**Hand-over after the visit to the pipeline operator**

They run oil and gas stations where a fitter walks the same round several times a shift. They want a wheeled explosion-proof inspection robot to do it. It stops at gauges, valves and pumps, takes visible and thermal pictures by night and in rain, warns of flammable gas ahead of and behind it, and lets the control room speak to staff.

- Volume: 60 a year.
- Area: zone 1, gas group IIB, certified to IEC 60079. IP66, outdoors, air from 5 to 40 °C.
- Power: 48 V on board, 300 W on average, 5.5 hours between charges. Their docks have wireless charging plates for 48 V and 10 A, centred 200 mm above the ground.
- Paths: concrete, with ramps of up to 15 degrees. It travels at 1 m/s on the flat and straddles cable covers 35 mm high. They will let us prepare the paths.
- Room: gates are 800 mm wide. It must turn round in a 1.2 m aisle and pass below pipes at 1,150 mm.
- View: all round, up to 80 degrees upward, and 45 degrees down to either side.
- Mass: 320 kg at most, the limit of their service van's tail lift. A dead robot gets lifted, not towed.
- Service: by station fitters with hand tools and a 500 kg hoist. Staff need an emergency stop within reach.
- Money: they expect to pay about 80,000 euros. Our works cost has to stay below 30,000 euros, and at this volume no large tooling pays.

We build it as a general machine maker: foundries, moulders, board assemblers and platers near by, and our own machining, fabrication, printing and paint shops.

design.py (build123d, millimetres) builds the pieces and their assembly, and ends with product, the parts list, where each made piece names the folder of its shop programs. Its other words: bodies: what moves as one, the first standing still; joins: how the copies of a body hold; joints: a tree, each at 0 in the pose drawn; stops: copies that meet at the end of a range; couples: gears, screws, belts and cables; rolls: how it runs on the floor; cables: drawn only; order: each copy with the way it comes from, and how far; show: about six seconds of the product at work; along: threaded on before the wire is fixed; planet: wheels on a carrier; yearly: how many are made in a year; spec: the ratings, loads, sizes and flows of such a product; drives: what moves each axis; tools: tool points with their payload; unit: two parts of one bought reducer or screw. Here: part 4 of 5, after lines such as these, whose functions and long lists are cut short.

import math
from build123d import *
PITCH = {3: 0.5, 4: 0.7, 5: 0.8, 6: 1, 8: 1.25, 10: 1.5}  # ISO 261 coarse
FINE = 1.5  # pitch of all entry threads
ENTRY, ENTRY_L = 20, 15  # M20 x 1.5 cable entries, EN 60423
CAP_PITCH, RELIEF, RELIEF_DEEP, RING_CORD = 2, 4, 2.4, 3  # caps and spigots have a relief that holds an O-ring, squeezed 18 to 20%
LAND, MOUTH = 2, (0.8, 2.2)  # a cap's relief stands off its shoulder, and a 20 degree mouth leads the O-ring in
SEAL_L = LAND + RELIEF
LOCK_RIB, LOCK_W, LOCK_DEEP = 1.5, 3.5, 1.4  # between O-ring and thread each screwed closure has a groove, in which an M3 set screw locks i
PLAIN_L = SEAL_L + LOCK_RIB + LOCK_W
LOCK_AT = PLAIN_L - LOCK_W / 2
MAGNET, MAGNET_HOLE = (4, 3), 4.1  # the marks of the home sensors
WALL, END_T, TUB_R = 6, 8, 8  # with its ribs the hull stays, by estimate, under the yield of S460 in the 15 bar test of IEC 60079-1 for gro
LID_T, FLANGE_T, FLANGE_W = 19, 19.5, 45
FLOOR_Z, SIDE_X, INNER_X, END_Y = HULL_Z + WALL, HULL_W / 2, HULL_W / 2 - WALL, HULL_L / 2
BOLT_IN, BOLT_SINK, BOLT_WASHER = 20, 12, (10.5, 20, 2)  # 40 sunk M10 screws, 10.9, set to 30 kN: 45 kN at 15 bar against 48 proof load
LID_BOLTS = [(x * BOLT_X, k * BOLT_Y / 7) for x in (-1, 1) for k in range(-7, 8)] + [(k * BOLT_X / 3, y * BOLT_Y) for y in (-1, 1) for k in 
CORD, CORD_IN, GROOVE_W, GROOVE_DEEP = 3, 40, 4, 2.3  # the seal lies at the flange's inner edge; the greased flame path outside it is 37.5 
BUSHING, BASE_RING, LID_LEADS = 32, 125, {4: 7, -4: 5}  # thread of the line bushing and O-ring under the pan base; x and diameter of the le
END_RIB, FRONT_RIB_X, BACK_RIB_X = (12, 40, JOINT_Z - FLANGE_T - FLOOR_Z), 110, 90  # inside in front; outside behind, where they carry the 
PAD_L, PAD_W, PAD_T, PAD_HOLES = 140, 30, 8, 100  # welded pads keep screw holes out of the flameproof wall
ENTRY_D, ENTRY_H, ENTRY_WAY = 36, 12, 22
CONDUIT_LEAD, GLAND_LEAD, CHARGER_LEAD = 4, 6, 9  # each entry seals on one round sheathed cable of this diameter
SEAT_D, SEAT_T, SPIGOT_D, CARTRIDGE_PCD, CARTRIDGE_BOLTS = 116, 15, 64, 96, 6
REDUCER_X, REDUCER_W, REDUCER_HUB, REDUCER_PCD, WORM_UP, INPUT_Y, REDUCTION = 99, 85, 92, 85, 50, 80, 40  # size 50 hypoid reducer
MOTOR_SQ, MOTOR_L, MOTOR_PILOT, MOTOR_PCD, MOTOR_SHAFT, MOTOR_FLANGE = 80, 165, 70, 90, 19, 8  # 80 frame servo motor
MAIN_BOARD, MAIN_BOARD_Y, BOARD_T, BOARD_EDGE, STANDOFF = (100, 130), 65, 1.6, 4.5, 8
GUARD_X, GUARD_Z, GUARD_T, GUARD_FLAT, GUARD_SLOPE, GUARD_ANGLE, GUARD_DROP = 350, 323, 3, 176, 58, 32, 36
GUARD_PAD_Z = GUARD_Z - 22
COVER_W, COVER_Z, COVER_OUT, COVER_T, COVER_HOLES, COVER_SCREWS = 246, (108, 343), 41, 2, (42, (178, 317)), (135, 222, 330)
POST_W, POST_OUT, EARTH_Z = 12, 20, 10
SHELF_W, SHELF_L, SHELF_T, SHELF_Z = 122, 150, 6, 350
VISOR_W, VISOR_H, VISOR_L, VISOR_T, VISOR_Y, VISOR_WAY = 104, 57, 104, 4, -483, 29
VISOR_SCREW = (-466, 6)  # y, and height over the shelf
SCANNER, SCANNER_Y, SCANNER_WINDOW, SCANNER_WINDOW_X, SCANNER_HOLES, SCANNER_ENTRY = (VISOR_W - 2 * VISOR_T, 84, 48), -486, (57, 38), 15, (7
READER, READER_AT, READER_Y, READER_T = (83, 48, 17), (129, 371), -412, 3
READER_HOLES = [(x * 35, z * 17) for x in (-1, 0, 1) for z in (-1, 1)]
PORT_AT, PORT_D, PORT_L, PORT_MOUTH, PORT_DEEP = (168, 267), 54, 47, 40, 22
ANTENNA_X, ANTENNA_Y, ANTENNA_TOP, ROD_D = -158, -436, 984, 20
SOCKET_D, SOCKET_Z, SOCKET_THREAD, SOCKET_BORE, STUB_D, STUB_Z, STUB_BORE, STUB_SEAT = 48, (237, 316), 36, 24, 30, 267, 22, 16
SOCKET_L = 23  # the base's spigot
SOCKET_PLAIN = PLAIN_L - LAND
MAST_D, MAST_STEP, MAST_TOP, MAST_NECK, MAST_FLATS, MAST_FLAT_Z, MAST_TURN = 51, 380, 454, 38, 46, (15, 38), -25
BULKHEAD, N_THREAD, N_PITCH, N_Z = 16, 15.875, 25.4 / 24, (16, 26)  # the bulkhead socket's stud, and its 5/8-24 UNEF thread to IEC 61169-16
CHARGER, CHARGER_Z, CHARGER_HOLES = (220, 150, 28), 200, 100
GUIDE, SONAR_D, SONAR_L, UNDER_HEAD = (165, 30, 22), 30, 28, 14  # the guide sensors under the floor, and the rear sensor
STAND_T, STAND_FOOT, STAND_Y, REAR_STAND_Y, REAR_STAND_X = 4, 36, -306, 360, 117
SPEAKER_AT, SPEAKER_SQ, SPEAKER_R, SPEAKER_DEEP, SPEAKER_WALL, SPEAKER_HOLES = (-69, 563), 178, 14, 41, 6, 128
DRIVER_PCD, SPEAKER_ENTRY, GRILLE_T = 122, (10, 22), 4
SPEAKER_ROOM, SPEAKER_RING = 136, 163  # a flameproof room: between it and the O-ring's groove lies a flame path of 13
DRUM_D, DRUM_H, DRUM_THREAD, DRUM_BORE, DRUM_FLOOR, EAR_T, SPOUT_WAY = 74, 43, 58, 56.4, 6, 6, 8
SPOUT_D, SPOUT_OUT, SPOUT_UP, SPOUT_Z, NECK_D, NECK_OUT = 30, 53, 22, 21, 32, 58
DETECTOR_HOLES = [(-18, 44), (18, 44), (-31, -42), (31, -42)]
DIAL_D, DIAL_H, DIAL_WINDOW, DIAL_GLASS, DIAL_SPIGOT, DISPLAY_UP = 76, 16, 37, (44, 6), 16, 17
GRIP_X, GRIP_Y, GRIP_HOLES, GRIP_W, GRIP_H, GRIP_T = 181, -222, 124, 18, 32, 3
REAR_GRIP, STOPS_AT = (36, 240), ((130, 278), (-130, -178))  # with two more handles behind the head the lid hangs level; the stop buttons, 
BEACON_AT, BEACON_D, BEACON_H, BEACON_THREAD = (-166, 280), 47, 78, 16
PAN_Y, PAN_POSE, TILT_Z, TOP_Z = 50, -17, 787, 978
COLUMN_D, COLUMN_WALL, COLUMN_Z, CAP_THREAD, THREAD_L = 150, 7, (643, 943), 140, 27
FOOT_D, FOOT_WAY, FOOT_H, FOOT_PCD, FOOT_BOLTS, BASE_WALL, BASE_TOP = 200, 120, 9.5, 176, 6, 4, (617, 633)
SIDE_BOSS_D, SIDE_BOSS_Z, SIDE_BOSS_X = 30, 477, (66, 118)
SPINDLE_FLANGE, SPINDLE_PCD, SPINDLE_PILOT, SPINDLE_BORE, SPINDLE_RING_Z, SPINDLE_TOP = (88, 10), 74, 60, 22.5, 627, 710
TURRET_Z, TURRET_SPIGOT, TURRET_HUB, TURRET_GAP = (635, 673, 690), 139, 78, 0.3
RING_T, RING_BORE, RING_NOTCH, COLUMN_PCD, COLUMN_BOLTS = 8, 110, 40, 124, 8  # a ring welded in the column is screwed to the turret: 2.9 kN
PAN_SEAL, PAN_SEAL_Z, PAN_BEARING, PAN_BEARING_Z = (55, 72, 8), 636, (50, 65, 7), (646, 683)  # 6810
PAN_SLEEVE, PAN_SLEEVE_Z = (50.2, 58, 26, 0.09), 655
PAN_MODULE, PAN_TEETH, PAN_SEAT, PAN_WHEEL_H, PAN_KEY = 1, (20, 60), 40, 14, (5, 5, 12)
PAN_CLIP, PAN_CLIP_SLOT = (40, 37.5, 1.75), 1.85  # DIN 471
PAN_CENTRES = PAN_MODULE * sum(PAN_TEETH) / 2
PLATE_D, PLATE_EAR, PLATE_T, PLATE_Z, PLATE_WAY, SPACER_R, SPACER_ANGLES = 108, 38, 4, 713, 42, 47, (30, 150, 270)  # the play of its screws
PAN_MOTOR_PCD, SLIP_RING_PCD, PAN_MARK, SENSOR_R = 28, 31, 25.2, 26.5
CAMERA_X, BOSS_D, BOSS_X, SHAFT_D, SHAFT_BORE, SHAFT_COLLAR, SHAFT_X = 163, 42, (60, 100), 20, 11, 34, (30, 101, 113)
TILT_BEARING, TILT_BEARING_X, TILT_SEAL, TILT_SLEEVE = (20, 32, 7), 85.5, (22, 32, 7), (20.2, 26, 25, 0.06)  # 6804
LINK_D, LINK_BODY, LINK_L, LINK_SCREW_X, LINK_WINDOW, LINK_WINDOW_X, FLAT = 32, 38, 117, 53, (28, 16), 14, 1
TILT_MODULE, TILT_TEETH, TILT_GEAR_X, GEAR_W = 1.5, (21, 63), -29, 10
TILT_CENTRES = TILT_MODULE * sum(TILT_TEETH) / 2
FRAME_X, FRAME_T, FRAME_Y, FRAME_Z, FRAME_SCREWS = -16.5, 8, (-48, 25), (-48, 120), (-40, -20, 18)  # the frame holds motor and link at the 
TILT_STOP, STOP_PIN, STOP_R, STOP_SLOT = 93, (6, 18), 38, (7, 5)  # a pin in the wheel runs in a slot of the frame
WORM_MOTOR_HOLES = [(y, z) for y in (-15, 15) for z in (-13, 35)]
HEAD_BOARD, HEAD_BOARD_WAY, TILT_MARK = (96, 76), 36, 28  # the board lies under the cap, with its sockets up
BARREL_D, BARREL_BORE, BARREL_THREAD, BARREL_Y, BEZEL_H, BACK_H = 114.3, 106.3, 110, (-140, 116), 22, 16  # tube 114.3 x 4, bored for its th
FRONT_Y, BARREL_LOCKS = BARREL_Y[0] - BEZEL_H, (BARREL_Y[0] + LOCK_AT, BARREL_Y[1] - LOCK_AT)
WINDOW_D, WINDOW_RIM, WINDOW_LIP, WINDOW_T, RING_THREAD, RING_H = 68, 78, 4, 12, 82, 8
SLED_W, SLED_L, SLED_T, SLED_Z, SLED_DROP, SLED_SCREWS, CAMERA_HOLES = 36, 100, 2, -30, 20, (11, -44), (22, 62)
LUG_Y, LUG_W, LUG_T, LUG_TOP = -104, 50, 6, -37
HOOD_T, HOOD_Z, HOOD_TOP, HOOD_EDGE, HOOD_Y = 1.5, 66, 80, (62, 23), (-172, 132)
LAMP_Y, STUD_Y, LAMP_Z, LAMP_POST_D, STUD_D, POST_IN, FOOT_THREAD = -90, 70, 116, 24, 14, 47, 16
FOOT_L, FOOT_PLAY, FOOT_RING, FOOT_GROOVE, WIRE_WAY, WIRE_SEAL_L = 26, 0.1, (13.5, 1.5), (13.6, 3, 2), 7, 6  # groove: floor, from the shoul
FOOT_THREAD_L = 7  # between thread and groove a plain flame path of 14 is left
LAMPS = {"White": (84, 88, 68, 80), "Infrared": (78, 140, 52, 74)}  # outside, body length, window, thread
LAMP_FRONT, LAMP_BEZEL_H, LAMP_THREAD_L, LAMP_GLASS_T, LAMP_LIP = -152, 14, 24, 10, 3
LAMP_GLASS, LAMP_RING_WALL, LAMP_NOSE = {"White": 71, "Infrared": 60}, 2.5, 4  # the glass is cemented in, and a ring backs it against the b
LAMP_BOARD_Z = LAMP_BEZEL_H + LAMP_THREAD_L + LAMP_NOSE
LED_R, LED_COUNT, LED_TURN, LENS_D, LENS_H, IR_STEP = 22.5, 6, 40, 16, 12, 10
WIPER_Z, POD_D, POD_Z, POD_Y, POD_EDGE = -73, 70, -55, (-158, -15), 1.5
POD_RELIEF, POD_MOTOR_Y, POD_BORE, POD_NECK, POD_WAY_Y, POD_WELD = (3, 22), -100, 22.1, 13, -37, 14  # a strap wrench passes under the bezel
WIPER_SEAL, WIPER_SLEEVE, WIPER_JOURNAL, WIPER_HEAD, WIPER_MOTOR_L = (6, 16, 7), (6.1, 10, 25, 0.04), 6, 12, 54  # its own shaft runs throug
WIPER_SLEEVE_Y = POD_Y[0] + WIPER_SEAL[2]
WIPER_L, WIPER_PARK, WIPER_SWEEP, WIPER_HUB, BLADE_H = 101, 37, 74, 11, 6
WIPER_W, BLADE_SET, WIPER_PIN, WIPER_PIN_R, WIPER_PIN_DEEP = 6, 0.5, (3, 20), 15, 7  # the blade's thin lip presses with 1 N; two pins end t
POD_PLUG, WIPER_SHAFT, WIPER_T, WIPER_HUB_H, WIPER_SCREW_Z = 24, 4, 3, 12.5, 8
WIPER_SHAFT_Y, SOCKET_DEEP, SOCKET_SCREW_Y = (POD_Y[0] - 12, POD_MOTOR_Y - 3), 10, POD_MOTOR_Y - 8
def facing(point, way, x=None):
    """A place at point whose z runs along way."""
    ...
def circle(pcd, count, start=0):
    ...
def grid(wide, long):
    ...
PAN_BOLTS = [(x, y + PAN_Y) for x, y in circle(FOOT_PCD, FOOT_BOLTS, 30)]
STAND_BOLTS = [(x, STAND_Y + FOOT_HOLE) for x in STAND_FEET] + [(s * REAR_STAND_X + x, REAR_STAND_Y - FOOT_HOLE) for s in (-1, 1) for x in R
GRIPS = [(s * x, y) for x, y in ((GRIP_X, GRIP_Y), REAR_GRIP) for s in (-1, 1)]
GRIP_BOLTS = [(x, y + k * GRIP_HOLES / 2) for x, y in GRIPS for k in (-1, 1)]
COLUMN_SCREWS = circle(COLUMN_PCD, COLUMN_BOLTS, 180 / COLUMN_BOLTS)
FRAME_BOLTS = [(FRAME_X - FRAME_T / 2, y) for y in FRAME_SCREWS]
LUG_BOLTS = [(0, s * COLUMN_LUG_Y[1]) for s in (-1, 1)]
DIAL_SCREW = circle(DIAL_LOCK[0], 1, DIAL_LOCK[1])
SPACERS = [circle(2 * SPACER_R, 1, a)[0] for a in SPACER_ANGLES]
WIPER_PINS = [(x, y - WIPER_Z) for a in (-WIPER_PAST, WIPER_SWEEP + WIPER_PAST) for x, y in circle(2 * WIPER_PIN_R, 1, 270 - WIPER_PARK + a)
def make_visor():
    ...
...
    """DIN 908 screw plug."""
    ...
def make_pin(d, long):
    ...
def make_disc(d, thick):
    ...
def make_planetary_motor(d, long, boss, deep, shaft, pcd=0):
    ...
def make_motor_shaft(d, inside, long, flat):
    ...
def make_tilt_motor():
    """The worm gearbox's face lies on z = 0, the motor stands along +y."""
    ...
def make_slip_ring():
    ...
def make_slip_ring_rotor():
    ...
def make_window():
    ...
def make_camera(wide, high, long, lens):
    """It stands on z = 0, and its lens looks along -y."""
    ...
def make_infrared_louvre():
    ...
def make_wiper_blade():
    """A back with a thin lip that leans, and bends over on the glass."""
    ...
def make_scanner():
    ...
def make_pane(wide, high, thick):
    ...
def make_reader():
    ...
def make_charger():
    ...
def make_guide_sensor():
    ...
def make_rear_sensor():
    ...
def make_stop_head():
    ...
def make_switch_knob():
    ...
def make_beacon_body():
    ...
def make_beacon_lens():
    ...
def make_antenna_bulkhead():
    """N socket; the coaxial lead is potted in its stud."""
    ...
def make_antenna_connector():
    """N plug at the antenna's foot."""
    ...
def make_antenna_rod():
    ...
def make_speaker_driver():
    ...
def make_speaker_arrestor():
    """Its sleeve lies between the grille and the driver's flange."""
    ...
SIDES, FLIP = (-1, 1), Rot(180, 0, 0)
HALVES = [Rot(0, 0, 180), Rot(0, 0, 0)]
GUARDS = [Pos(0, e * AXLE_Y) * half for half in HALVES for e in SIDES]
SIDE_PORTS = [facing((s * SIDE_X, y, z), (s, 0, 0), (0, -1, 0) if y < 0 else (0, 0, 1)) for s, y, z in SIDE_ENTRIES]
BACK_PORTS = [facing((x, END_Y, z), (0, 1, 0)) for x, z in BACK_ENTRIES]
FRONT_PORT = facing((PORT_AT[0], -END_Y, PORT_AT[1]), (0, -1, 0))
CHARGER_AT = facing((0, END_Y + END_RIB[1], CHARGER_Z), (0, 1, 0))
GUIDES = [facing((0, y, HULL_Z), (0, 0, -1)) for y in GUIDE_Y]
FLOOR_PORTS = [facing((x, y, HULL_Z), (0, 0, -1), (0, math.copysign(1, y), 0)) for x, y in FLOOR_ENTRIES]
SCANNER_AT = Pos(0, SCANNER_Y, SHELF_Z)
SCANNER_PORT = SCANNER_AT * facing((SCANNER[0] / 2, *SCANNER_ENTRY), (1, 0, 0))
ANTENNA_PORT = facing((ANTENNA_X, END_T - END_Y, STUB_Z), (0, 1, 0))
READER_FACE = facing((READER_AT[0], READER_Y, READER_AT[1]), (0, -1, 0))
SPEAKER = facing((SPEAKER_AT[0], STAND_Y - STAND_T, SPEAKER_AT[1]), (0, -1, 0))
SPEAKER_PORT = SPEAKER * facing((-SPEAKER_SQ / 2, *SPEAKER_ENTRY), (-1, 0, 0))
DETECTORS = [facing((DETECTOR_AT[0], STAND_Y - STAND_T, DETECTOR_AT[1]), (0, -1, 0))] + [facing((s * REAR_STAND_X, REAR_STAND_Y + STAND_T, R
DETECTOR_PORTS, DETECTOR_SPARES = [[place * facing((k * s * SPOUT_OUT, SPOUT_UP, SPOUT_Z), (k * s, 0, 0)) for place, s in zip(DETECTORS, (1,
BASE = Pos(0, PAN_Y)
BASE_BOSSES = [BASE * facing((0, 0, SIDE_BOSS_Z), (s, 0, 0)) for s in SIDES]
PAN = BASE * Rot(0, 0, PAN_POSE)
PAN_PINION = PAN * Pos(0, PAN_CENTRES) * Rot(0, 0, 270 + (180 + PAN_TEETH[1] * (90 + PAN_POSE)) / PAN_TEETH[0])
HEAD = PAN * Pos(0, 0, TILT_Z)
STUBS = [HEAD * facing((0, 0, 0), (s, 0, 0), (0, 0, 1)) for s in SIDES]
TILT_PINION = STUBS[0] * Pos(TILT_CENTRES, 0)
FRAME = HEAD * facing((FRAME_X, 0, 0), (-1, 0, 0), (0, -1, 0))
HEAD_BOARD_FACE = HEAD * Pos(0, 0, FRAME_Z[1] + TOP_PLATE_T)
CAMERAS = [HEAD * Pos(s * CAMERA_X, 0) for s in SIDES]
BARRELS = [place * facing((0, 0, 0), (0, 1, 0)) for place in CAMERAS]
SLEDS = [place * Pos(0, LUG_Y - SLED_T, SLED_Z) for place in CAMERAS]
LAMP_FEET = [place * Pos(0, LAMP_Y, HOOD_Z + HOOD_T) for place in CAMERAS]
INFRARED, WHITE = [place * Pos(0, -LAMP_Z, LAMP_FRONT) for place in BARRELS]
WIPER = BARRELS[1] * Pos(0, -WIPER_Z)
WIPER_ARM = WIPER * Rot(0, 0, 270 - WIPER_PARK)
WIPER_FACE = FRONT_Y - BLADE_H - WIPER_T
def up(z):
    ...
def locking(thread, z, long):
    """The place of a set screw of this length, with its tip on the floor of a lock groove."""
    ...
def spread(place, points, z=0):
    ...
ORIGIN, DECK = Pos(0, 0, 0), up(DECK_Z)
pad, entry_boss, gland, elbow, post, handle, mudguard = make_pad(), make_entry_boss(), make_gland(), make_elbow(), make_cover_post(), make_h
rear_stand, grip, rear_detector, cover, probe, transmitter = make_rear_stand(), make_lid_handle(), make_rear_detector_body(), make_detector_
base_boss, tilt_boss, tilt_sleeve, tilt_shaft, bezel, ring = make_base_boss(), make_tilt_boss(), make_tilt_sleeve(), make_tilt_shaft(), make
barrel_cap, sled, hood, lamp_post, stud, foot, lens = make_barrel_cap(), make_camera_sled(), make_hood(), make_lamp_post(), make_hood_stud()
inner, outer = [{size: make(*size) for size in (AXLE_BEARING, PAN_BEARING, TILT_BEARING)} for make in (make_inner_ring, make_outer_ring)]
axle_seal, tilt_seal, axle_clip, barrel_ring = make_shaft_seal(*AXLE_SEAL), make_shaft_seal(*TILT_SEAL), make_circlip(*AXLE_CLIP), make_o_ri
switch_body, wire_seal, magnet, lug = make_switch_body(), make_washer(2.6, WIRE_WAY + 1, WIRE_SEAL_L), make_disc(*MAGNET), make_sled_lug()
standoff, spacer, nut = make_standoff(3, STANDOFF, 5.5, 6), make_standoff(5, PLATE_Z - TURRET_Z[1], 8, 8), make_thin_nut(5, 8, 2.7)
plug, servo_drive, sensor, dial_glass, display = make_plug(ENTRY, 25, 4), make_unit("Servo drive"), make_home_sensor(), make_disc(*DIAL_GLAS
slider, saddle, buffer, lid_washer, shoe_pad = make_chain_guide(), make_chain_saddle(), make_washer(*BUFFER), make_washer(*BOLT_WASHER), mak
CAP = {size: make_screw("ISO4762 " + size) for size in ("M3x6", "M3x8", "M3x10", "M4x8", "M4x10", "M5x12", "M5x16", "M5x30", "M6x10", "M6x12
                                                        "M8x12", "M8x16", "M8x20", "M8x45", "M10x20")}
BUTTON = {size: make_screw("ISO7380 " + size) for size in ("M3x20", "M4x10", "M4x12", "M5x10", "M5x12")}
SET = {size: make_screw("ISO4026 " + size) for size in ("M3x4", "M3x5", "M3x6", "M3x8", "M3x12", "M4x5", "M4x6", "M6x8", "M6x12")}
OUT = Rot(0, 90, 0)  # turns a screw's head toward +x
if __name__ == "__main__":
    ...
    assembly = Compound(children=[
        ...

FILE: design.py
        *[place * lid_washer for place in spread(DECK, LID_BOLTS, -BOLT_SINK)],  # Lid washer
        *[place * CAP["M10x20"] for place in spread(DECK, LID_BOLTS, BOLT_WASHER[2] - BOLT_SINK)],  # Lid screw
        *[place * grip for place in spread(DECK, GRIPS)],  # Lid handle
        BASE * DECK * make_line_bushing(),  # Line bushing-1
        *[place * BUTTON["M5x12"] for place in spread(DECK, GRIP_BOLTS, GRIP_T)],  # Handle screw
        *[place * Pos(SIDE_X + PAD_T, 0, GUARD_Z) * mudguard for place in GUARDS],  # Mudguard
        *[place * Pos(SIDE_X + PAD_T + GUARD_T, k * PAD_HOLES / 2, GUARD_PAD_Z) * OUT * CAP["M6x10"] for place in GUARDS for k in SIDES],  # Guard screw
        Pos(0, -END_Y - COVER_OUT, COVER_Z[0]) * make_front_cover(),  # Front cover-1
        *[facing((s * COVER_W / 2, -END_Y - POST_OUT / 2, z), (s, 0, 0)) * BUTTON["M5x12"] for s in SIDES for z in COVER_SCREWS],  # Cover screw
        SCANNER_AT * make_scanner(),  # Obstacle sensor-1
        SCANNER_AT * facing((SCANNER_WINDOW_X, 4 - SCANNER[1] / 2, SCANNER[2] / 2 + 2), (0, -1, 0)) * make_pane(*SCANNER_WINDOW, 3.5),  # Obstacle sensor window-1
        *[place * FLIP * CAP["M6x12"] for place in spread(SCANNER_AT, grid(*SCANNER_HOLES), -SHELF_T)],  # Sensor screw
        Pos(0, VISOR_Y, SHELF_Z) * make_visor(),  # Visor-1
        *[facing((s * VISOR_W / 2, VISOR_SCREW[0], SHELF_Z + VISOR_SCREW[1]), (s, 0, 0)) * BUTTON["M4x10"] for s in SIDES],  # Visor screw
        READER_FACE * make_reader(),  # Tag reader-1
        *[place * BUTTON["M3x20"] for place in spread(READER_FACE, READER_HOLES, READER[2])],  # Reader screw
        *[place * elbow for place in [at * up(ENTRY_H) for at in SIDE_PORTS] + FLOOR_PORTS],  # Conduit elbow
        *[place * up(-WALL) * make_entry_grommet() for place in SIDE_PORTS],  # Entry grommet
        *[place * gland for place in [SCANNER_PORT, SPEAKER_PORT, *DETECTOR_PORTS]],  # Conduit union
        *[place * make_cable_gland(GLAND_LEAD) for place in (FRONT_PORT * up(PORT_L - PORT_DEEP), ANTENNA_PORT)],  # Cable gland
        BACK_PORTS[1] * up(ENTRY_H) * make_cable_gland(CHARGER_LEAD),  # Charger gland-1
        *[DECK * Pos(*place) * switch_body for place in STOPS_AT],  # Stop button
        *[DECK * Pos(*place) * make_stop_head() for place in STOPS_AT],  # Stop button head
        BACK_PORTS[0] * up(ENTRY_H) * switch_body,  # Main switch-1
        BACK_PORTS[0] * up(ENTRY_H) * make_switch_knob(),  # Main switch knob-1
        BACK_PORTS[2] * up(ENTRY_H) * make_rear_sensor(),  # Rear sensor-1
        *[place * up(PAD_T) * make_guide_sensor() for place in GUIDES],  # Guide sensor
        *[at * CAP["M6x20"] for place in GUIDES for at in spread(place, circle(PAD_HOLES, 2), PAD_T + UNDER_HEAD)],  # Guide screw
        CHARGER_AT * make_charger(),  # Charging receiver-1
        *[place * CAP["M6x20"] for place in spread(CHARGER_AT, grid(2 * BACK_RIB_X, CHARGER_HOLES), UNDER_HEAD)],  # Charger screw
        Pos(ANTENNA_X, ANTENNA_Y, SOCKET_Z[1]) * Rot(0, 0, MAST_TURN) * make_antenna_base(),  # Antenna base-1
        Pos(ANTENNA_X, ANTENNA_Y, SOCKET_Z[1] - RELIEF / 2) * make_o_ring(*ring_for(SOCKET_THREAD)),  # Antenna O-ring-1
        Pos(ANTENNA_X, ANTENNA_Y, SOCKET_Z[1]) * locking(SOCKET_THREAD, LOCK_W / 2 - SOCKET_PLAIN, 8) * SET["M3x8"],  # Antenna lock screw-1
        Pos(ANTENNA_X, ANTENNA_Y, MAST_TOP) * make_antenna_bulkhead(),  # Antenna bulkhead-1
        Pos(ANTENNA_X, ANTENNA_Y, MAST_TOP) * make_antenna_connector(),  # Antenna connector-1
        Pos(ANTENNA_X, ANTENNA_Y, MAST_TOP) * make_antenna_rod(),  # Antenna rod-1
        DECK * Pos(*BEACON_AT) * make_beacon_body(),  # Beacon-1
        DECK * Pos(*BEACON_AT, BEACON_H) * make_beacon_lens(),  # Beacon lens-1

        DECK * Pos(0, STAND_Y) * make_front_stand(),  # Front stand-1
        *[DECK * Pos(s * REAR_STAND_X, REAR_STAND_Y) * HALVES[0] * rear_stand for s in SIDES],  # Rear stand
        *[place * CAP["M6x12"] for place in spread(DECK, STAND_BOLTS, STAND_T)],  # Stand screw
        SPEAKER * make_speaker_case(),  # Speaker case-1
        SPEAKER * up(SPEAKER_DEEP - GROOVE_DEEP + CORD / 2) * make_o_ring(SPEAKER_RING, CORD),  # Speaker seal-1
        SPEAKER * up(SPEAKER_DEEP) * make_speaker_front(),  # Speaker front-1
        SPEAKER * up(SPEAKER_DEEP) * make_speaker_arrestor(),  # Speaker arrestor-1
        SPEAKER * up(SPEAKER_DEEP) * make_speaker_driver(),  # Speaker driver-1
        *[place * FLIP * CAP["M4x8"] for place in spread(SPEAKER, circle(DRIVER_PCD, 4, 45), SPEAKER_DEEP - 2)],  # Driver screw
        *[place * FLIP * CAP["M6x55"] for place in spread(SPEAKER, grid(SPEAKER_HOLES, SPEAKER_HOLES), -STAND_T)],  # Speaker screw
        DETECTORS[0] * make_front_detector_body(),  # Front detector body-1
        DETECTORS[1] * rear_detector,  # Blue detector body-1
        DETECTORS[2] * rear_detector,  # Rear detector body-1
        *[place * up(DRUM_H) * cover for place in DETECTORS[::2]],  # Detector cover
        DETECTORS[1] * up(DRUM_H) * cover,  # Blue detector cover-1
        *[place * up(DRUM_H - LAND - RELIEF / 2) * make_o_ring(*ring_for(DRUM_THREAD)) for place in DETECTORS],  # Detector O-ring
        *[place * up(DRUM_H + DIAL_H - 5 - DIAL_GLASS[1]) * dial_glass for place in DETECTORS],  # Detector glass
        *[place * up(DRUM_FLOOR) * transmitter for place in DETECTORS],  # Transmitter
        *[place * up(DRUM_H - DIAL_SPIGOT + DISPLAY_UP) * display for place in DETECTORS],  # Transmitter display
        *[at * SET["M3x12"] for place in DETECTORS for at in spread(place, DIAL_SCREW, DRUM_H + 12)],  # Detector cover screw
        *[place * facing((0, -NECK_OUT, SPOUT_Z), (0, -1, 0)) * probe for place in DETECTORS],  # Gas probe
        *[place * plug for place in DETECTOR_SPARES + [BASE_BOSSES[1] * up(SIDE_BOSS_X[1])]],  # Blanking plug
        *[at * CAP["M4x10"] for place, skip in zip(DETECTORS, (0, 2, 2)) for at in spread(place, DETECTOR_HOLES[skip:], EAR_T)],  # Detector screw

        BASE * DECK * up(CORD / 2 - GROOVE_DEEP) * make_o_ring(BASE_RING, CORD),  # Base O-ring-1
        BASE * DECK * make_base_flange(),  # Base flange-1
        BASE * make_base_tube(),  # Base tube-1
        BASE * make_base_top(),  # Base top-1
        *[place * base_boss for place in BASE_BOSSES],  # Base boss
        *[place * make_breather() for place in (BASE_BOSSES[0] * up(SIDE_BOSS_X[1]), BACK_PORTS[3] * up(ENTRY_H))],  # Breather
        *[place * CAP["M8x20"] for place in spread(DECK, PAN_BOLTS, FOOT_H)],  # Base screw
        BASE * make_spindle(),  # Spindle-1
        BASE * up(SPINDLE_RING_Z + RELIEF / 2) * make_o_ring(*ring_for(SPINDLE_PILOT)),  # Spindle O-ring-1
        *[place * FLIP * CAP["M6x20"] for place in spread(BASE, circle(SPINDLE_PCD, 4, 45), BASE_TOP[0] - 3 - SPINDLE_FLANGE[1])],  # Spindle screw
        PAN * make_turret(),  # Turret-1
        PAN * up(COLUMN_Z[0] + LAND + RELIEF / 2) * make_o_ring(*ring_for(TURRET_SPIGOT)),  # Turret O-ring-1
        PAN * up(PAN_SLEEVE_Z) * make_pan_sleeve(),  # Pan sleeve-1
        PAN * up(PAN_SEAL_Z) * make_shaft_seal(*PAN_SEAL),  # Pan seal-1
        *[PAN * up(z) * outer[PAN_BEARING] for z in PAN_BEARING_Z],  # Pan bearing outer
        *[PAN * up(z) * inner[PAN_BEARING] for z in PAN_BEARING_Z],  # Pan bearing inner
        BASE * facing((PAN_SEAT / 2 - 3, 0, TURRET_Z[2] + PAN_WHEEL_H / 2), (1, 0, 0), (0, 0, 1)) * make_key(*PAN_KEY),  # Pan key-1
        BASE * up(TURRET_Z[2] + PAN_WHEEL_H) * FLIP * make_pan_wheel(),  # Pan wheel-1

        *[place * magnet for place in (BASE * Pos(-PAN_MARK, 0, TURRET_Z[2] + PAN_WHEEL_H) * FLIP, STUBS[0] * Pos(-TILT_MARK, 0, -TILT_GEAR_X))],  # Home magnet
        BASE * up(TURRET_Z[2] + PAN_WHEEL_H) * make_circlip(*PAN_CLIP),  # Pan circlip-1
        BASE * up(SPINDLE_TOP) * make_slip_ring(),  # Slip ring-1
        PAN * up(SPINDLE_TOP) * make_slip_ring_rotor(),  # Slip ring rotor-1
        *[place * CAP["M3x8"] for place in spread(BASE, circle(SLIP_RING_PCD, 3, 60), SPINDLE_TOP + 2.5)],  # Slip ring screw
        *[place * spacer for place in spread(PAN, SPACERS, TURRET_Z[1])],  # Plate spacer
        PAN * up(PLATE_Z) * make_pan_plate(),  # Pan plate-1
        *[place * CAP["M5x12"] for place in spread(PAN, SPACERS, PLATE_Z + PLATE_T)],  # Plate screw
        PAN * Pos(0, PAN_CENTRES, PLATE_Z + PLATE_T) * FLIP * make_planetary_motor(36, 110, 22, 7, 8, PAN_MOTOR_PCD),  # Pan motor-1
        PAN_PINION * up(PLATE_Z + PLATE_T) * FLIP * make_motor_shaft(8, 6.9, 20, 15),  # Pan motor shaft-1
        *[place * FLIP * CAP["M3x10"] for place in spread(PAN * Pos(0, PAN_CENTRES), circle(PAN_MOTOR_PCD, 4, 45), PLATE_Z)],  # Pan motor screw
        PAN_PINION * up(PLATE_Z - 20) * make_pan_pinion(),  # Pan pinion-1
        PAN_PINION * Pos(8, 0, PLATE_Z - 4.5) * OUT * SET["M3x5"],  # Pan pinion screw-1
        *[place * sensor for place in (PAN * Pos(SENSOR_R, 0, PLATE_Z - 6.8), HEAD * Pos(TILT_GEAR_X + 1, 0, -TILT_MARK) * OUT)],  # Home sensor
        *[place * up(z) * nut for place, thick in ((PAN * Pos(SENSOR_R, 0, PLATE_Z + PLATE_T), PLATE_T), (HEAD * Pos(FRAME_X, 0, -TILT_MARK) * OUT, FRAME_T)) for z in (0, -thick - 2.7)],  # Sensor nut
        FRAME * make_tilt_frame(),  # Tilt frame-1
        FRAME * make_frame_sleeve(),  # Frame sleeve-1
        HEAD * up(FRAME_Z[1]) * make_board_plate(),  # Board plate-1
        *[place * CAP["M4x10"] for place in spread(HEAD_BOARD_FACE, FRAME_BOLTS + LUG_BOLTS)],  # Frame screw
        HEAD_BOARD_FACE * up(STANDOFF) * make_head_board(),  # Head board-1
        FRAME * Pos(0, TILT_CENTRES) * make_tilt_motor(),  # Tilt motor-1
        TILT_PINION * up(-FRAME_X) * make_motor_shaft(8, 29.9, 30, 20),  # Tilt motor shaft-1
        *[place * BUTTON["M4x12"] for place in spread(FRAME * Pos(0, TILT_CENTRES), WORM_MOTOR_HOLES, FRAME_T)],  # Tilt motor screw
        TILT_PINION * up(-TILT_GEAR_X) * make_tilt_pinion(),  # Tilt pinion-1
        TILT_PINION * Pos(9, 0, GEAR_W + 4 - TILT_GEAR_X) * OUT * SET["M4x6"],  # Tilt pinion screw-1
        PAN * make_column(),  # Column-1
        PAN * up(TURRET_Z[1]) * make_column_ring(),  # Column ring-1
        *[HEAD * half * up(FRAME_Z[1]) * make_column_lug() for half in HALVES],  # Column lug
        *[place * CAP["M5x16"] for place in spread(PAN, COLUMN_SCREWS, TURRET_Z[1] + RING_T)],  # Column screw
        PAN * up(TOP_Z) * FLIP * make_column_cap(),  # Column cap-1
        PAN * up(COLUMN_Z[1] - LAND - RELIEF / 2) * make_o_ring(*ring_for(CAP_THREAD)),  # Column O-ring-1
        PAN * locking(CAP_THREAD, COLUMN_Z[1] - LOCK_AT, 6) * SET["M3x6"],  # Column lock screw-1
        *[place * tilt_boss for place in STUBS],  # Tilt boss
        *[place * up(BOSS_X[0]) * tilt_sleeve for place in STUBS],  # Tilt sleeve
        *[place * up(TILT_BEARING_X) * outer[TILT_BEARING] for place in STUBS],  # Tilt bearing outer
        *[place * up(TILT_BEARING_X) * inner[TILT_BEARING] for place in STUBS],  # Tilt bearing inner
        *[place * up(BOSS_X[1] - 0.5) * FLIP * tilt_seal for place in STUBS],  # Tilt seal

        STUBS[1] * make_tilt_link(),  # Tilt link-1
        STUBS[0] * up(-TILT_GEAR_X) * make_tilt_wheel(),  # Tilt wheel-1
        STUBS[0] * Pos(0, -STOP_R, GEAR_W - TILT_GEAR_X) * FLIP * make_pin(*STOP_PIN),  # Tilt stop-1
        STUBS[0] * Pos(LINK_D / 2 - FLAT + 8, 0, GEAR_W + 5 - TILT_GEAR_X) * OUT * SET["M6x8"],  # Tilt wheel screw-1
        *[place * Pos(SHAFT_D / 2 - FLAT + 8, 0, LINK_SCREW_X) * OUT * SET["M6x8"] for place in STUBS],  # Link screw
        *[place * tilt_shaft for place in STUBS],  # Tilt shaft
        BARRELS[0] * make_left_barrel(),  # Left barrel-1
        BARRELS[1] * make_right_barrel(),  # Right barrel-1
        *[place * up(FRONT_Y) * bezel for place in BARRELS],  # Bezel
        BARRELS[0] * up(FRONT_Y) * make_window(),  # Germanium window-1
        BARRELS[1] * up(FRONT_Y) * make_window(),  # Glass window-1
        *[place * up(FRONT_Y + WINDOW_T) * ring for place in BARRELS],  # Window ring
        *[place * up(BARREL_Y[1] + BACK_H) * FLIP * barrel_cap for place in BARRELS],  # Barrel cap
        *[place * up(y) * barrel_ring for place in BARRELS for y in (BARREL_Y[0] + LAND + RELIEF / 2, BARREL_Y[1] - LAND - RELIEF / 2)],  # Barrel O-ring
        *[place * locking(BARREL_THREAD, y, 4) * SET["M3x4"] for place in BARRELS for y in BARREL_LOCKS],  # Barrel lock screw
        *[place * up(LUG_Y) * lug for place in BARRELS],  # Sled lug
        *[place * sled for place in SLEDS],  # Camera sled
        *[place * facing((k * SLED_SCREWS[0], 0, SLED_SCREWS[1] - SLED_Z), (0, -1, 0)) * CAP["M4x8"] for place in SLEDS for k in SIDES],  # Sled screw
        SLEDS[0] * make_camera(46, 53, 72, 48),  # Thermal camera-1
        SLEDS[1] * make_camera(50, 60, 92, 52),  # Zoom camera-1
        *[place * Pos(0, y, -SLED_T) * FLIP * CAP["M3x6"] for place in SLEDS for y in CAMERA_HOLES],  # Camera screw
        *[place * Pos(0, LAMP_Y) * lamp_post for place in CAMERAS],  # Lamp post
        *[place * Pos(0, STUD_Y) * stud for place in CAMERAS],  # Hood stud
        *[place * hood for place in CAMERAS],  # Hood
        *[place * Pos(0, STUD_Y, HOOD_Z + HOOD_T) * BUTTON["M5x10"] for place in CAMERAS],  # Hood screw
        *[place * foot for place in LAMP_FEET],  # Lamp foot
        *[place * up(-FOOT_GROOVE[1] - FOOT_GROOVE[2] / 2) * make_o_ring(*FOOT_RING) for place in LAMP_FEET],  # Foot O-ring
        *[place * Pos(0, LAMP_Y, POST_IN) * FLIP * make_thin_nut(FOOT_THREAD, 22, 5) for place in CAMERAS],  # Lamp nut
        *[place * wire_seal for place in [foot_at * up(-FOOT_L) for foot_at in LAMP_FEET] + [CAMERAS[1] * Pos(0, POD_WAY_Y, -BARREL_D / 2 - WIRE_SEAL_L / 2)]],  # Wire seal
        INFRARED * up(LAMP_BEZEL_H) * make_infrared_lamp_body(),  # Infrared lamp body-1
        INFRARED * make_infrared_lamp_bezel(),  # Infrared lamp bezel-1
        INFRARED * up(LAMP_LIP) * make_disc(LAMP_GLASS["Infrared"], LAMP_GLASS_T),  # Infrared lamp glass-1
        INFRARED * up(LAMP_LIP + LAMP_GLASS_T) * make_infrared_lamp_ring(),  # Infrared lamp ring-1
        INFRARED * up(LAMP_LIP + LAMP_GLASS_T) * make_infrared_louvre(),  # Infrared louvre-1
        INFRARED * up(LAMP_BOARD_Z + BOARD_T) * FLIP * make_infrared_lamp_board(),  # Infrared lamp board-1
        INFRARED * up(LAMP_BEZEL_H + LAND + RELIEF / 2) * make_o_ring(*ring_for(LAMPS["Infrared"][3])),  # Infrared lamp O-ring-1
        WHITE * up(LAMP_BEZEL_H) * make_white_lamp_body(),  # White lamp body-1
        WHITE * make_white_lamp_bezel(),  # White lamp bezel-1
        WHITE * up(LAMP_LIP) * make_disc(LAMP_GLASS["White"], LAMP_GLASS_T),  # White lamp glass-1
        WHITE * up(LAMP_LIP + LAMP_GLASS_T) * make_white_lamp_ring(),  # White lamp ring-1
        WHITE * up(LAMP_BOARD_Z + BOARD_T) * FLIP * make_white_lamp_board(),  # White lamp board-1
        *[place * lens for place in spread(WHITE * up(LAMP_BOARD_Z) * FLIP, circle(2 * LED_R, LED_COUNT, LED_TURN))],  # Lamp lens
        WHITE * up(LAMP_BEZEL_H + LAND + RELIEF / 2) * make_o_ring(*ring_for(LAMPS["White"][3])),  # White lamp O-ring-1
        *[place * locking(LAMPS[kind][3], LAMP_BEZEL_H + LOCK_AT, 4) * SET["M3x4"] for kind, place in (("Infrared", INFRARED), ("White", WHITE))],  # Lamp lock screw
        BARRELS[1] * make_wiper_pod(),  # Wiper pod-1
        WIPER * up(POD_Y[0]) * make_shaft_seal(*WIPER_SEAL),  # Wiper seal-1
        WIPER * up(WIPER_SLEEVE_Y) * make_wiper_sleeve(),  # Wiper sleeve-1
        WIPER * up(POD_MOTOR_Y) * FLIP * make_planetary_motor(22, WIPER_MOTOR_L, 12, 5, WIPER_SHAFT),  # Wiper motor-1
        WIPER_ARM * up(POD_MOTOR_Y) * HALVES[0] * FLIP * make_motor_shaft(WIPER_SHAFT, 4.9, 12, 8),  # Wiper motor shaft-1
        WIPER_ARM * HALVES[0] * make_wiper_shaft(),  # Wiper shaft-1
        WIPER_ARM * facing((-WIPER_HUB / 2, 0, SOCKET_SCREW_Y), (-1, 0, 0)) * SET["M3x4"],  # Wiper shaft screw-1
        WIPER * facing((0, -22 / 2 - 5, LAMP_Y), (0, -1, 0)) * SET["M4x5"],  # Wiper motor screw-1
        WIPER * up(POD_Y[1]) * make_plug(POD_PLUG, 29, 4),  # Pod plug-1
        *[place * FLIP * make_pin(*WIPER_PIN) for place in spread(BARRELS[1], WIPER_PINS, POD_Y[0] + WIPER_PIN_DEEP)],  # Wiper stop
        WIPER_ARM * up(WIPER_FACE) * make_wiper_arm(),  # Wiper arm-1
        WIPER_ARM * up(WIPER_FACE) * make_wiper_hub(),  # Wiper hub-1
        WIPER_ARM * facing((-WIPER_HUB / 2, 0, WIPER_FACE + WIPER_SCREW_Z), (-1, 0, 0)) * SET["M3x4"],  # Wiper screw-1
        WIPER_ARM * up(WIPER_FACE + WIPER_T) * make_wiper_blade(),  # Wiper blade-1
    ])


# ---------------------------------------------------------------- the product

ORANGE, BLUE, POLISHED, BRUSHED = "#f0560f paint", "#1e9be0 paint", "polished stainless steel", "stainless steel"
S235, S355, S460, SS304, ALU, C45 = "mild steel S235", "structural steel S355", "structural steel S460", "stainless steel 304", "aluminium 6061-T6", "steel C45"


def copies(name, *span):
    """copies("Pin", 3) is Pin-1 to Pin-3; copies("Pin", 4, 6) is Pin-4 to Pin-6."""
    return [f"{name}-{k}" for k in range(span[0] if len(span) > 1 else 1, span[-1] + 1)]


def share(name, each, k):
    """The k-th set of so many copies."""
    return copies(name, each * (k - 1) + 1, each * k)


def at(place, *point):
    return [round(v, 3) for v in (place * Pos(*point)).position]


def way(place, *direction):
    return [round(v, 6) for v in (place * Pos(*direction)).position - place.position]


def thread(male, d, pitch, start, end):
    start, end = [[0, 0, p] if isinstance(p, (int, float)) else list(p) for p in (start, end)]
    return {"male": male, "d": d, "pitch": pitch, "from": start, "to": end}


def holes(d, points, z, depth):
    return [thread(False, d, PITCH[d], (x, y, z), (x, y, z + depth)) for x, y in points]


def made(name, material, finish, *threads, folder=None):
    return {name: {"folder": (folder or name).lower().replace(" ", "_"), "material": material, "finish": finish} | ({"threads": list(threads)} if threads else {})}


def bought(name, what, material, finish, grams, *threads):
    return {name: {"bought": what, "material": material, "finish": finish, "grams": grams} | ({"threads": list(threads)} if threads else {})}


def o_ring(inside, cord):
    return {"bought": f"ORING {inside}x{cord}"}


def put(names, direction=(0, 0, 1), travel=60, **more):
    return {"put": [names] if isinstance(names, str) else names, "from": list(direction), "travel": travel, **more}


def led(names, *moves):
    return {"put": [names] if isinstance(names, str) else names, "path": [list(m) for m in moves]}


def first(*names):
    return {"put": list(names)}


def stretched(name):
    """An O-ring is stretched over its spigot, not cut open"""
    return {"put": [name], "in_place": "opened"}


def group(name, *steps):
    return {"group": name, "steps": list(steps)}


# Screws and set screws go in with medium thread locker, which also seals the lock screws' holes; entries, plugs and the beacon with thread sealant.
SCREWS = {
    "ISO4762 M3x6": ["Board screw", "Camera screw"], "ISO4762 M3x8": ["Slip ring screw"], "ISO4762 M3x10": ["Pan motor screw"], "ISO4762 M4x8": ["Unit screw", "Driver screw", "Sled screw"],
    "ISO4762 M4x10": ["Detector screw", "Frame screw"], "ISO4762 M5x12": ["Plate screw"], "ISO4762 M5x16": ["Column screw"], "ISO4762 M5x30": ["Chain guide screw"], "ISO4762 M6x10": ["Guard screw"],
    "ISO4762 M6x12": ["Tray screw", "Sensor screw", "Stand screw"], "ISO4762 M6x16": ["Motor screw"], "ISO4762 M6x20": ["Charger screw", "Guide screw", "Spindle screw"],
    "ISO4762 M6x30": ["Shoe screw"], "ISO4762 M6x55": ["Speaker screw"], "ISO4762 M8x12": ["Strap screw"], "ISO4762 M8x16": ["Cartridge screw"], "ISO4762 M8x45": ["Bracket screw"],
    "ISO4017 M8x16": ["Reducer screw"], "ISO4017 M8x20": ["Axle end screw"], "ISO4017 M8x65": ["Jack screw"],
    "ISO4762 M8x20": ["Hub screw", "Wheel screw", "Base screw"], "ISO7380 M3x20": ["Reader screw"], "ISO7380 M4x10": ["Visor screw"], "ISO7380 M4x12": ["Tilt motor screw"],
    "ISO7380 M5x10": ["Hood screw"], "ISO7380 M5x12": ["Cover screw", "Handle screw"], "ISO4026 M3x4": ["Wiper screw", "Wiper shaft screw", "Barrel lock screw", "Lamp lock screw"],
    "ISO4026 M3x5": ["Pan pinion screw"], "ISO4026 M3x6": ["Column lock screw"], "ISO4026 M3x8": ["Antenna lock screw"],
    "ISO4026 M3x12": ["Detector cover screw"], "ISO4026 M4x5": ["Wiper motor screw"], "ISO4026 M4x6": ["Tilt pinion screw"], "ISO4026 M6x8": ["Tilt wheel screw", "Link screw"],
    "ISO4026 M6x12": ["Sprocket screw"],
}
ENTRY_STUD = thread(True, ENTRY, FINE, 0, -ENTRY_L)
DRUM_NUT, DIAL_STUD = thread(False, DRUM_THREAD, FINE, DRUM_H - SEAL_L, DRUM_H - DIAL_SPIGOT - 1), thread(True, DRUM_THREAD, FINE, -SEAL_L, -DIAL_SPIGOT)
REDUCER, SERVO = "hypoid gearbox size 50, 40:1, hollow shaft 25, 130 N m, 260 N m peak", "servo motor 48 V 750 W, 2.39 N m, 3000 rpm, frame 80, with brake and 2500-line encoder"
PAN_MOTOR, TILT_MOTOR = "precision planetary gear motor with encoder, 36 x 110, 24 V, 60 rpm, 3 N m, 10 arcmin", "self-locking worm gear motor with encoder, 24 V, 20 rpm, 3.5 N m, shaft 8 x 30"
WIPER_MOTOR, SLIP_RING = "planetary gear motor 22 mm, 24 V, 90 rpm, 0.25 N m", "capsule slip ring 22 mm, 6 x 5 A and two Ethernet links"
SCANNER_UNIT, STOP, BEACON = "flameproof laser obstacle sensor 24 V 4 W", "flameproof emergency stop button M20, 40 mm head, 2 NC", "flameproof LED beacon 24 V 2 W"
SWITCH, RELAY = "flameproof rotary switch M20, 60 V DC 20 A", "two-pole relay 60 V DC 16 A, coil 24 V"
ANTENNA, TRANSMITTER = "glass fibre antenna 5.8 GHz 12 dBi, N plug 50 ohm", "gas transmitter module 24 V 1.5 W, RS-485, with display"

PIECES = {
    **made("Hull tub", S460, ORANGE), **made("Hull front", S460, ORANGE), **made("Hull back", S460, ORANGE), **made("Hull flange", S460, ORANGE),
    **made("Hull rib", S460, ORANGE), **made("Outer rib", S460, ORANGE), **made("End rib", S460, ORANGE), **made("Shoe pad", S235, ORANGE), **made("Jack lug", S235, ORANGE),
    **made("Floor rail", S235, ORANGE), **made("Ledge", S235, ORANGE), **made("Pad", S235, ORANGE), **made("Axle seat", S235, ORANGE),
    **made("Entry boss", S235, ORANGE), **made("Front port", S235, ORANGE), **made("Antenna stub", S235, ORANGE),
    **made("Antenna socket", S235, ORANGE, thread(False, SOCKET_THREAD, FINE, SOCKET_Z[1] - SOCKET_Z[0] - SOCKET_PLAIN, SOCKET_Z[1] - SOCKET_Z[0] - SOCKET_L - 2)),
    **made("Cover post", S235, ORANGE), **made("Shelf", S235, ORANGE), **made("Visor", S235, ORANGE), **made("Reader bracket", S235, ORANGE), **made("Handle", S235, ORANGE),
    **made("Lid", ALU, ORANGE), **made("Mudguard", S235, ORANGE), **made("Front cover", S235, ORANGE), **made("Lid handle", SS304, POLISHED),
    **made("Cartridge", S235, ORANGE), **made("Axle sleeve", "phosphor bronze", "bronze"), **made("Front axle", "alloy steel 42CrMo4", "blackened steel"),
    **made("Rear axle", "alloy steel 42CrMo4", "blackened steel"), **made("Hub", C45, "zinc steel"), **made("Hub washer", SS304, BRUSHED), **made("Rim", ALU, "aluminium"),
    **made("Chain shoe", "acetal (POM)", "white plastic"), **made("Left torque bracket", S355, "zinc steel"), **made("Right torque bracket", S355, "zinc steel"),
    **made("Sprocket spacer", S235, "blackened steel"), **made("Reducer spacer", S235, "blackened steel"),
    **made("Chain saddle", "acetal (POM)", "white plastic"), **made("Chain guide", "acetal (POM)", "white plastic"),
    **made("Battery strap", S235, "zinc steel"), **made("Tray", "aluminium 5052-H32", "aluminium"), **made("Front stand", SS304, BRUSHED), **made("Rear stand", SS304, BRUSHED),
    **made("Antenna base", SS304, BRUSHED, thread(True, SOCKET_THREAD, FINE, -SOCKET_PLAIN, -SOCKET_L)),
    **made("Speaker case", ALU, "white paint"), **made("Speaker front", ALU, "white paint"),
    **made("Front detector body", "aluminium A356", ORANGE, DRUM_NUT), **made("Rear detector body", "aluminium A356", ORANGE, DRUM_NUT),
    **made("Blue detector body", "aluminium A356", BLUE, DRUM_NUT, folder="Rear detector body"),
    **made("Detector cover", ALU, ORANGE, DIAL_STUD), **made("Blue detector cover", ALU, BLUE, DIAL_STUD, folder="Detector cover"),
    **made("Base flange", SS304, POLISHED), **made("Base tube", SS304, POLISHED), **made("Base top", SS304, POLISHED), **made("Base boss", SS304, POLISHED),
    **made("Spindle", SS304, BRUSHED), **made("Turret", SS304, POLISHED), **made("Pan sleeve", "phosphor bronze", "bronze"),
    **made("Pan wheel", C45, "blackened steel"), **made("Pan pinion", C45, "blackened steel"), **made("Pan plate", "aluminium 5052-H32", "aluminium"),
    **made("Tilt frame", ALU, "aluminium"), **made("Frame sleeve", "phosphor bronze", "bronze"), **made("Board plate", "aluminium 5052-H32", "aluminium"),
    **made("Column ring", SS304, BRUSHED), **made("Column lug", SS304, BRUSHED),
    **made("Tilt wheel", C45, "blackened steel"), **made("Tilt pinion", C45, "blackened steel"), **made("Tilt link", SS304, BRUSHED),
    **made("Column", SS304, POLISHED, thread(False, CAP_THREAD, CAP_PITCH, COLUMN_Z[1] - PLAIN_L, COLUMN_Z[1] - THREAD_L - 3)),
    **made("Column cap", SS304, POLISHED, thread(True, CAP_THREAD, CAP_PITCH, TOP_Z - COLUMN_Z[1] + PLAIN_L, TOP_Z - COLUMN_Z[1] + THREAD_L)),
    **made("Tilt boss", SS304, POLISHED), **made("Tilt sleeve", "phosphor bronze", "bronze"), **made("Tilt shaft", SS304, POLISHED),
    **{k: v for side in ("Left", "Right") for k, v in made(f"{side} barrel", SS304, POLISHED, *[
        thread(False, BARREL_THREAD, CAP_PITCH, y + s * PLAIN_L, y + s * (THREAD_L + 3)) for y, s in zip(BARREL_Y, (1, -1))]).items()},
    **made("Bezel", SS304, BRUSHED, thread(True, BARREL_THREAD, CAP_PITCH, BEZEL_H + PLAIN_L, BEZEL_H + THREAD_L), thread(False, RING_THREAD, FINE, WINDOW_T + RING_H + 2, WINDOW_T - 1)),
    **made("Window ring", "brass C360", "brass", thread(True, RING_THREAD, FINE, 0, RING_H)),
    **made("Barrel cap", SS304, POLISHED, thread(True, BARREL_THREAD, CAP_PITCH, BACK_H + PLAIN_L, BACK_H + THREAD_L)),
    **made("Sled lug", SS304, BRUSHED), **made("Camera sled", SS304, BRUSHED), **made("Hood", SS304, POLISHED), **made("Hood stud", SS304, BRUSHED),
    **made("Lamp post", SS304, BRUSHED), **made("Lamp foot", SS304, BRUSHED, thread(True, FOOT_THREAD, FINE, FOOT_THREAD_L - FOOT_L, -FOOT_L)),
    **{k: v for kind, lamp in LAMPS.items() for k, v in (
        made(f"{kind} lamp body", SS304, POLISHED, thread(False, lamp[3], CAP_PITCH, PLAIN_L, LAMP_THREAD_L + 1))
        | made(f"{kind} lamp bezel", SS304, BRUSHED, thread(True, lamp[3], CAP_PITCH, LAMP_BEZEL_H + PLAIN_L, LAMP_BEZEL_H + LAMP_THREAD_L))
        | made(f"{kind} lamp board", "FR4", "black plastic") | made(f"{kind} lamp ring", ALU, "aluminium")
        | bought(f"{kind} lamp glass", f"tempered glass disc {LAMP_GLASS[kind]} x {LAMP_GLASS_T}", "glass", "clear", round(LAMP_GLASS[kind] ** 2 * LAMP_GLASS_T * 0.00196))
        | {f"{kind} lamp O-ring": o_ring(*ring_for(lamp[3]))}).items()},
    **made("Wiper pod", SS304, POLISHED), **made("Wiper arm", SS304, BRUSHED), **made("Wiper shaft", SS304, BRUSHED), **made("Wiper sleeve", "phosphor bronze", "bronze"),
    **made("Main board", "FR4", "green plastic"), **made("Head board", "FR4", "green plastic"), **made("Wiper hub", SS304, BRUSHED),

    **{name: {"bought": size, "finish": BRUSHED} for size, names in SCREWS.items() for name in names},
    **{f"{where} bearing {ring}": {"bought": f"BEARING {number}"} for where, number in (("Axle", 6205), ("Tilt", 6804)) for ring in ("inner", "outer")},
    **bought("Pan bearing outer", "thin section bearing 50 x 65 x 7, radial, 6.1 kN", "bearing steel", "ground steel", 30),
    **bought("Pan bearing inner", "thin section bearing 50 x 65 x 7, radial, 6.1 kN", "bearing steel", "ground steel", 21),
    **bought("Axle seal", "rotary shaft seal 32 x 52 x 7, type AS, nbr", "rubber", "black rubber", 18),
    **bought("Pan seal", "rotary shaft seal 55 x 72 x 8, type A, nbr", "rubber", "black rubber", 26),
    **bought("Tilt seal", "rotary shaft seal 22 x 32 x 7, type A, nbr", "rubber", "black rubber", 6),
    **bought("Wiper seal", "rotary shaft seal 6 x 16 x 7, type A, nbr", "rubber", "black rubber", 2),
    **{f"{name} O-ring": o_ring(*ring_for(d)) for name, d in (("Column", CAP_THREAD), ("Barrel", BARREL_THREAD), ("Cartridge", SPIGOT_D), ("Antenna", SOCKET_THREAD), ("Detector", DRUM_THREAD),
                                                               ("Spindle", SPINDLE_PILOT), ("Turret", TURRET_SPIGOT))},
    "Base O-ring": o_ring(BASE_RING, CORD), "Speaker seal": o_ring(SPEAKER_RING, CORD), "Foot O-ring": o_ring(*FOOT_RING),
    **bought("Lid seal", "silicone O-ring cord 3 mm, spliced", "silicone", "red silicone", 20),
    **bought("Wire seal", "silicone wire seal for a 7 bore and a 2.5 lead", "silicone", "red silicone", 0.3),
    **bought("Battery pad", "self-adhesive EPDM foam strip 80 x 5", "foam", "black rubber", 12),
    **bought("Lamp nut", "thin panel nut M16x1.5, hexagon 22, 5 thick", "brass", "brass", 9, thread(False, FOOT_THREAD, FINE, 0, 5)),
    "Lid screw": {"bought": "ISO4762 M10x20", "finish": "zinc steel"}, "Lid washer": {"bought": "ISO7089 M10", "finish": "zinc steel"},  # class 10.9, and 300 HV
    "Jack nut": {"bought": "ISO4032 M8", "finish": BRUSHED},
    "Tilt stop": {"bought": "ISO2338 {}x{}".format(*STOP_PIN), "finish": BRUSHED}, "Home magnet": {"bought": "MAGNET {}x{}".format(*MAGNET)}, "Wiper stop": {"bought": "ISO2338 {}x{}".format(*WIPER_PIN), "finish": BRUSHED},
    **bought("Axle circlip", "shaft circlip DIN 471 25 x 1.2, groove 23.9 x 1.3", "spring steel", "blackened spring steel", 1.8),
    **bought("Pan circlip", "shaft circlip DIN 471 40 x 1.75, groove 37.5 x 1.85", "spring steel", "blackened spring steel", 6),
    **bought("Hub key", "parallel key DIN6885 A 8 x 7 x 32, steel C45", C45, "steel", 13), **bought("Sprocket key", "parallel key DIN6885 A 8 x 7 x 25, steel C45", C45, "steel", 10),
    **bought("Reducer key", "parallel key DIN6885 A 8 x 7 x 50, steel C45", C45, "steel", 21), **bought("Pan key", "parallel key DIN6885 A 5 x 5 x 12, steel C45", C45, "steel", 2),
    **bought("Standoff", "hexagon standoff M3 x 8, male and female", "brass", "brass", 1.6, thread(True, 3, 0.5, 0, -6), thread(False, 3, 0.5, STANDOFF, 2)),
    **bought("Plate spacer", "hexagon standoff M5 x 40, male and female", "brass", "brass", 18, thread(True, 5, 0.8, 0, -8), thread(False, 5, 0.8, 40, 28)),
    **bought("Torque buffer", "rubber buffer ring 30 x 16, bore 12, 60 Shore A", "rubber NR", "black rubber", 11),
    **bought("Buffer tube", "steel spacer tube 12 x 32 for M8", "steel", "zinc steel", 14),
    **bought("Tyre", "solid press-on tyre 290 x 80 for a 200 rim, antistatic, on a 3 mm steel band with bore 199.75", "rubber NR", "#3a3836 rubber", 3800),
    **bought("Sprocket", "sprocket 08B-1, 19 teeth, bore 25, keyway 8", C45, "steel", 596, thread(False, 6, 1, (30, 0, 14), (15.8, 0, 14))),
    **bought("Chain", "roller chain 08B-1, simplex, 88 pitches", "steel", "grey steel", 780),
    **bought("Reducer case", REDUCER, "aluminium", "grey paint", 2100,
             *[thread(False, 8, 1.25, (s * REDUCER_W / 2, y, z), (s * (REDUCER_W / 2 - 14), y, z)) for s in SIDES for y, z in circle(REDUCER_PCD, 4, 45)],
             *[thread(False, 6, 1, (x, -INPUT_Y, z + WORM_UP), (x, 12 - INPUT_Y, z + WORM_UP)) for x, z in circle(MOTOR_PCD, 4, 45)]),
    **bought("Reducer wheel", REDUCER, "steel", "steel", 1400), **bought("Reducer worm", REDUCER, "steel", "steel", 600),
    **bought("Drive motor", SERVO, "aluminium and steel", "black paint", 2900), **bought("Drive motor shaft", SERVO, "steel", "steel", 800),
    **bought("Battery", "LiFePO4 battery 48 V 40 Ah in a steel case with two handles, with protection board, thermistor and CAN", "steel", "#20406a paint", 20000),
    **bought("Servo drive", "servo drive 48 V, 20 A, 60 A peak, CAN, with brake output", "aluminium", "black paint", 450),
    **bought("Computer", "fanless industrial computer 24 V 25 W", "aluminium", "dark grey paint", 900),
    **bought("Radio", "5.8 GHz radio with Ethernet switch, 24 V 8 W", "aluminium", "aluminium", 200),
    **bought("Converter", "DC-DC converter 48 V to 24 V, 240 W", "aluminium", "aluminium", 300),
    **bought("Contactor", "sealed DC contactor 150 A with auxiliary contact, coil 24 V", "plastic", "black plastic", 380),
    **bought("Precharge resistor", "aluminium-clad wirewound resistor 10 ohm 50 W", "aluminium", "aluminium", 35),
    **bought("Precharge relay", RELAY, "plastic", "black plastic", 55), **bought("Charge relay", RELAY, "plastic", "black plastic", 55),
    **bought("Fuse", "fuse holder with 80 A fuse, 80 V DC", "plastic", "black plastic", 70), **bought("Branch fuse", "fuse holder with 15 A fuse, 80 V DC", "plastic", "black plastic", 60),

    **bought("Obstacle sensor", SCANNER_UNIT, "aluminium", ORANGE, 700, *holes(6, grid(*SCANNER_HOLES), 0, 10),
             *[thread(False, 4, 0.7, *[(s * x, VISOR_SCREW[0] - SCANNER_Y, VISOR_SCREW[1]) for x in (SCANNER[0] / 2, SCANNER[0] / 2 - 8)]) for s in SIDES],
             thread(False, ENTRY, FINE, (SCANNER[0] / 2, *SCANNER_ENTRY), (SCANNER[0] / 2 - ENTRY_L - 3, *SCANNER_ENTRY))),
    **bought("Obstacle sensor window", SCANNER_UNIT, "glass", "black glass", 20),
    **bought("Tag reader", "potted RFID tag reader 24 V 1 W", "plastic", "#2a2c30 plastic", 110),
    **bought("Guide sensor", "potted magnetic guide sensor with gyro, 24 V 1 W, CAN", "plastic", "black plastic", 250),
    **bought("Rear sensor", "flameproof ultrasonic distance sensor M20, 24 V 1 W, RS-485", SS304, BRUSHED, 150, ENTRY_STUD),
    **bought("Charging receiver", "potted wireless charging receiver 48 V 10 A, with a sheathed two-core lead", "plastic", "black plastic", 1700),
    **bought("Stop button", STOP, SS304, "yellow paint", 160, ENTRY_STUD), **bought("Stop button head", STOP, "plastic", "red plastic", 15),
    **bought("Main switch", SWITCH, SS304, BRUSHED, 160, ENTRY_STUD), **bought("Main switch knob", SWITCH, "plastic", "black plastic", 8),
    **bought("Beacon", BEACON, SS304, POLISHED, 420, thread(True, BEACON_THREAD, FINE, 0, -16)), **bought("Beacon lens", BEACON, "PC", "#a01030 plastic", 18),
    **bought("Antenna connector", ANTENNA, "brass", "nickel", 55, thread(False, N_THREAD, N_PITCH, *N_Z)), **bought("Antenna rod", ANTENNA, "glass fibre", "#6a7080 plastic", 190),
    **bought("Antenna bulkhead", "flameproof N bulkhead socket M16x1.5, 50 ohm, with a potted coaxial lead", "brass", "nickel", 60, thread(True, BULKHEAD, FINE, 0, -14),
             thread(True, N_THREAD, N_PITCH, *N_Z)),
    **bought("Conduit elbow", "flameproof swivel elbow M20 for 16 mm braided conduit", SS304, BRUSHED, 110, ENTRY_STUD),
    **bought("Entry grommet", "push-in rubber grommet for a 22 hole", "rubber EPDM", "black rubber", 2),
    **bought("Line bushing", "flameproof line bushing M32x1.5, with potted leads for 24 V, CAN and Ethernet", "brass", "nickel", 170, thread(True, BUSHING, FINE, 0, -LID_T)),
    **bought("Conduit union", "flameproof union M20 for 16 mm braided conduit", SS304, BRUSHED, 80, ENTRY_STUD),
    **bought("Cable gland", "flameproof barrier cable gland M20 for a 6 mm cable", "brass", "brass", 60, ENTRY_STUD),
    **bought("Charger gland", "flameproof barrier cable gland M20 for a 9 mm cable", "brass", "brass", 60, ENTRY_STUD),
    **bought("Breather", "flameproof breather and drain M20", SS304, BRUSHED, 120, ENTRY_STUD),
    **bought("Blanking plug", "screw plug DIN908 M20x1.5", SS304, BRUSHED, 42, thread(True, ENTRY, FINE, 0, -14)),
    **bought("Pod plug", "screw plug DIN908 M24x1.5", SS304, BRUSHED, 55, thread(True, POD_PLUG, FINE, 0, -14)),
    **bought("Speaker driver", "encapsulated loudspeaker 130 mm with gasket, 8 ohm 15 W", "steel", "black paint", 480),
    **bought("Speaker arrestor", "sintered stainless flame arrestor 104 x 8 in a sleeve 110 x 35, group IIB", SS304, "#3a3a3c steel", 620),
    **bought("Gas probe", "catalytic gas sensor head M20 with sintered flame arrestor", SS304, BRUSHED, 170, thread(True, ENTRY, FINE, 0, -13)),
    **bought("Transmitter", TRANSMITTER, "plastic", "#b8b040 plastic", 45), **bought("Transmitter display", TRANSMITTER, "glass", "#303830 plastic", 2),
    **bought("Detector glass", "tempered glass disc 44 x 6", "glass", "clear", 23),
    **bought("Slip ring", SLIP_RING, "plastic", "black plastic", 30), **bought("Slip ring rotor", SLIP_RING, "plastic", "black plastic", 10),
    **bought("Pan motor", PAN_MOTOR, "steel", "steel", 409, *holes(3, circle(PAN_MOTOR_PCD, 4, 45), 0, -7)), **bought("Pan motor shaft", PAN_MOTOR, C45, "steel", 11),
    **bought("Tilt motor", TILT_MOTOR, "zinc alloy", "zinc alloy", 400, *holes(4, WORM_MOTOR_HOLES, 0, -6)), **bought("Tilt motor shaft", TILT_MOTOR, C45, "steel", 21),
    **bought("Wiper motor", WIPER_MOTOR, "steel", "steel", 80), **bought("Wiper motor shaft", WIPER_MOTOR, C45, "steel", 2),
    **bought("Home sensor", "Hall effect proximity sensor M5, 24 V", SS304, BRUSHED, 4, thread(True, 5, 0.8, 0, 22)),
    **bought("Shoe washer", "wide washer 6.4 x 18 x 1.6, ISO 7093", SS304, BRUSHED, 2.8),
    "Sensor nut": {"bought": "ISO4035 M5", "finish": BRUSHED},
    **bought("Germanium window", "coated germanium window 78 x 12, stepped", "germanium", "#12301c glass", 280),
    **bought("Glass window", "tinted tempered glass window 78 x 12, stepped", "glass", "#16181c glass", 132),
    **bought("Thermal camera", "thermal network camera module 384 x 288, Ethernet, 24 V 3 W", "aluminium", "black paint", 260, *holes(3, [(0, y) for y in CAMERA_HOLES], 0, 6)),
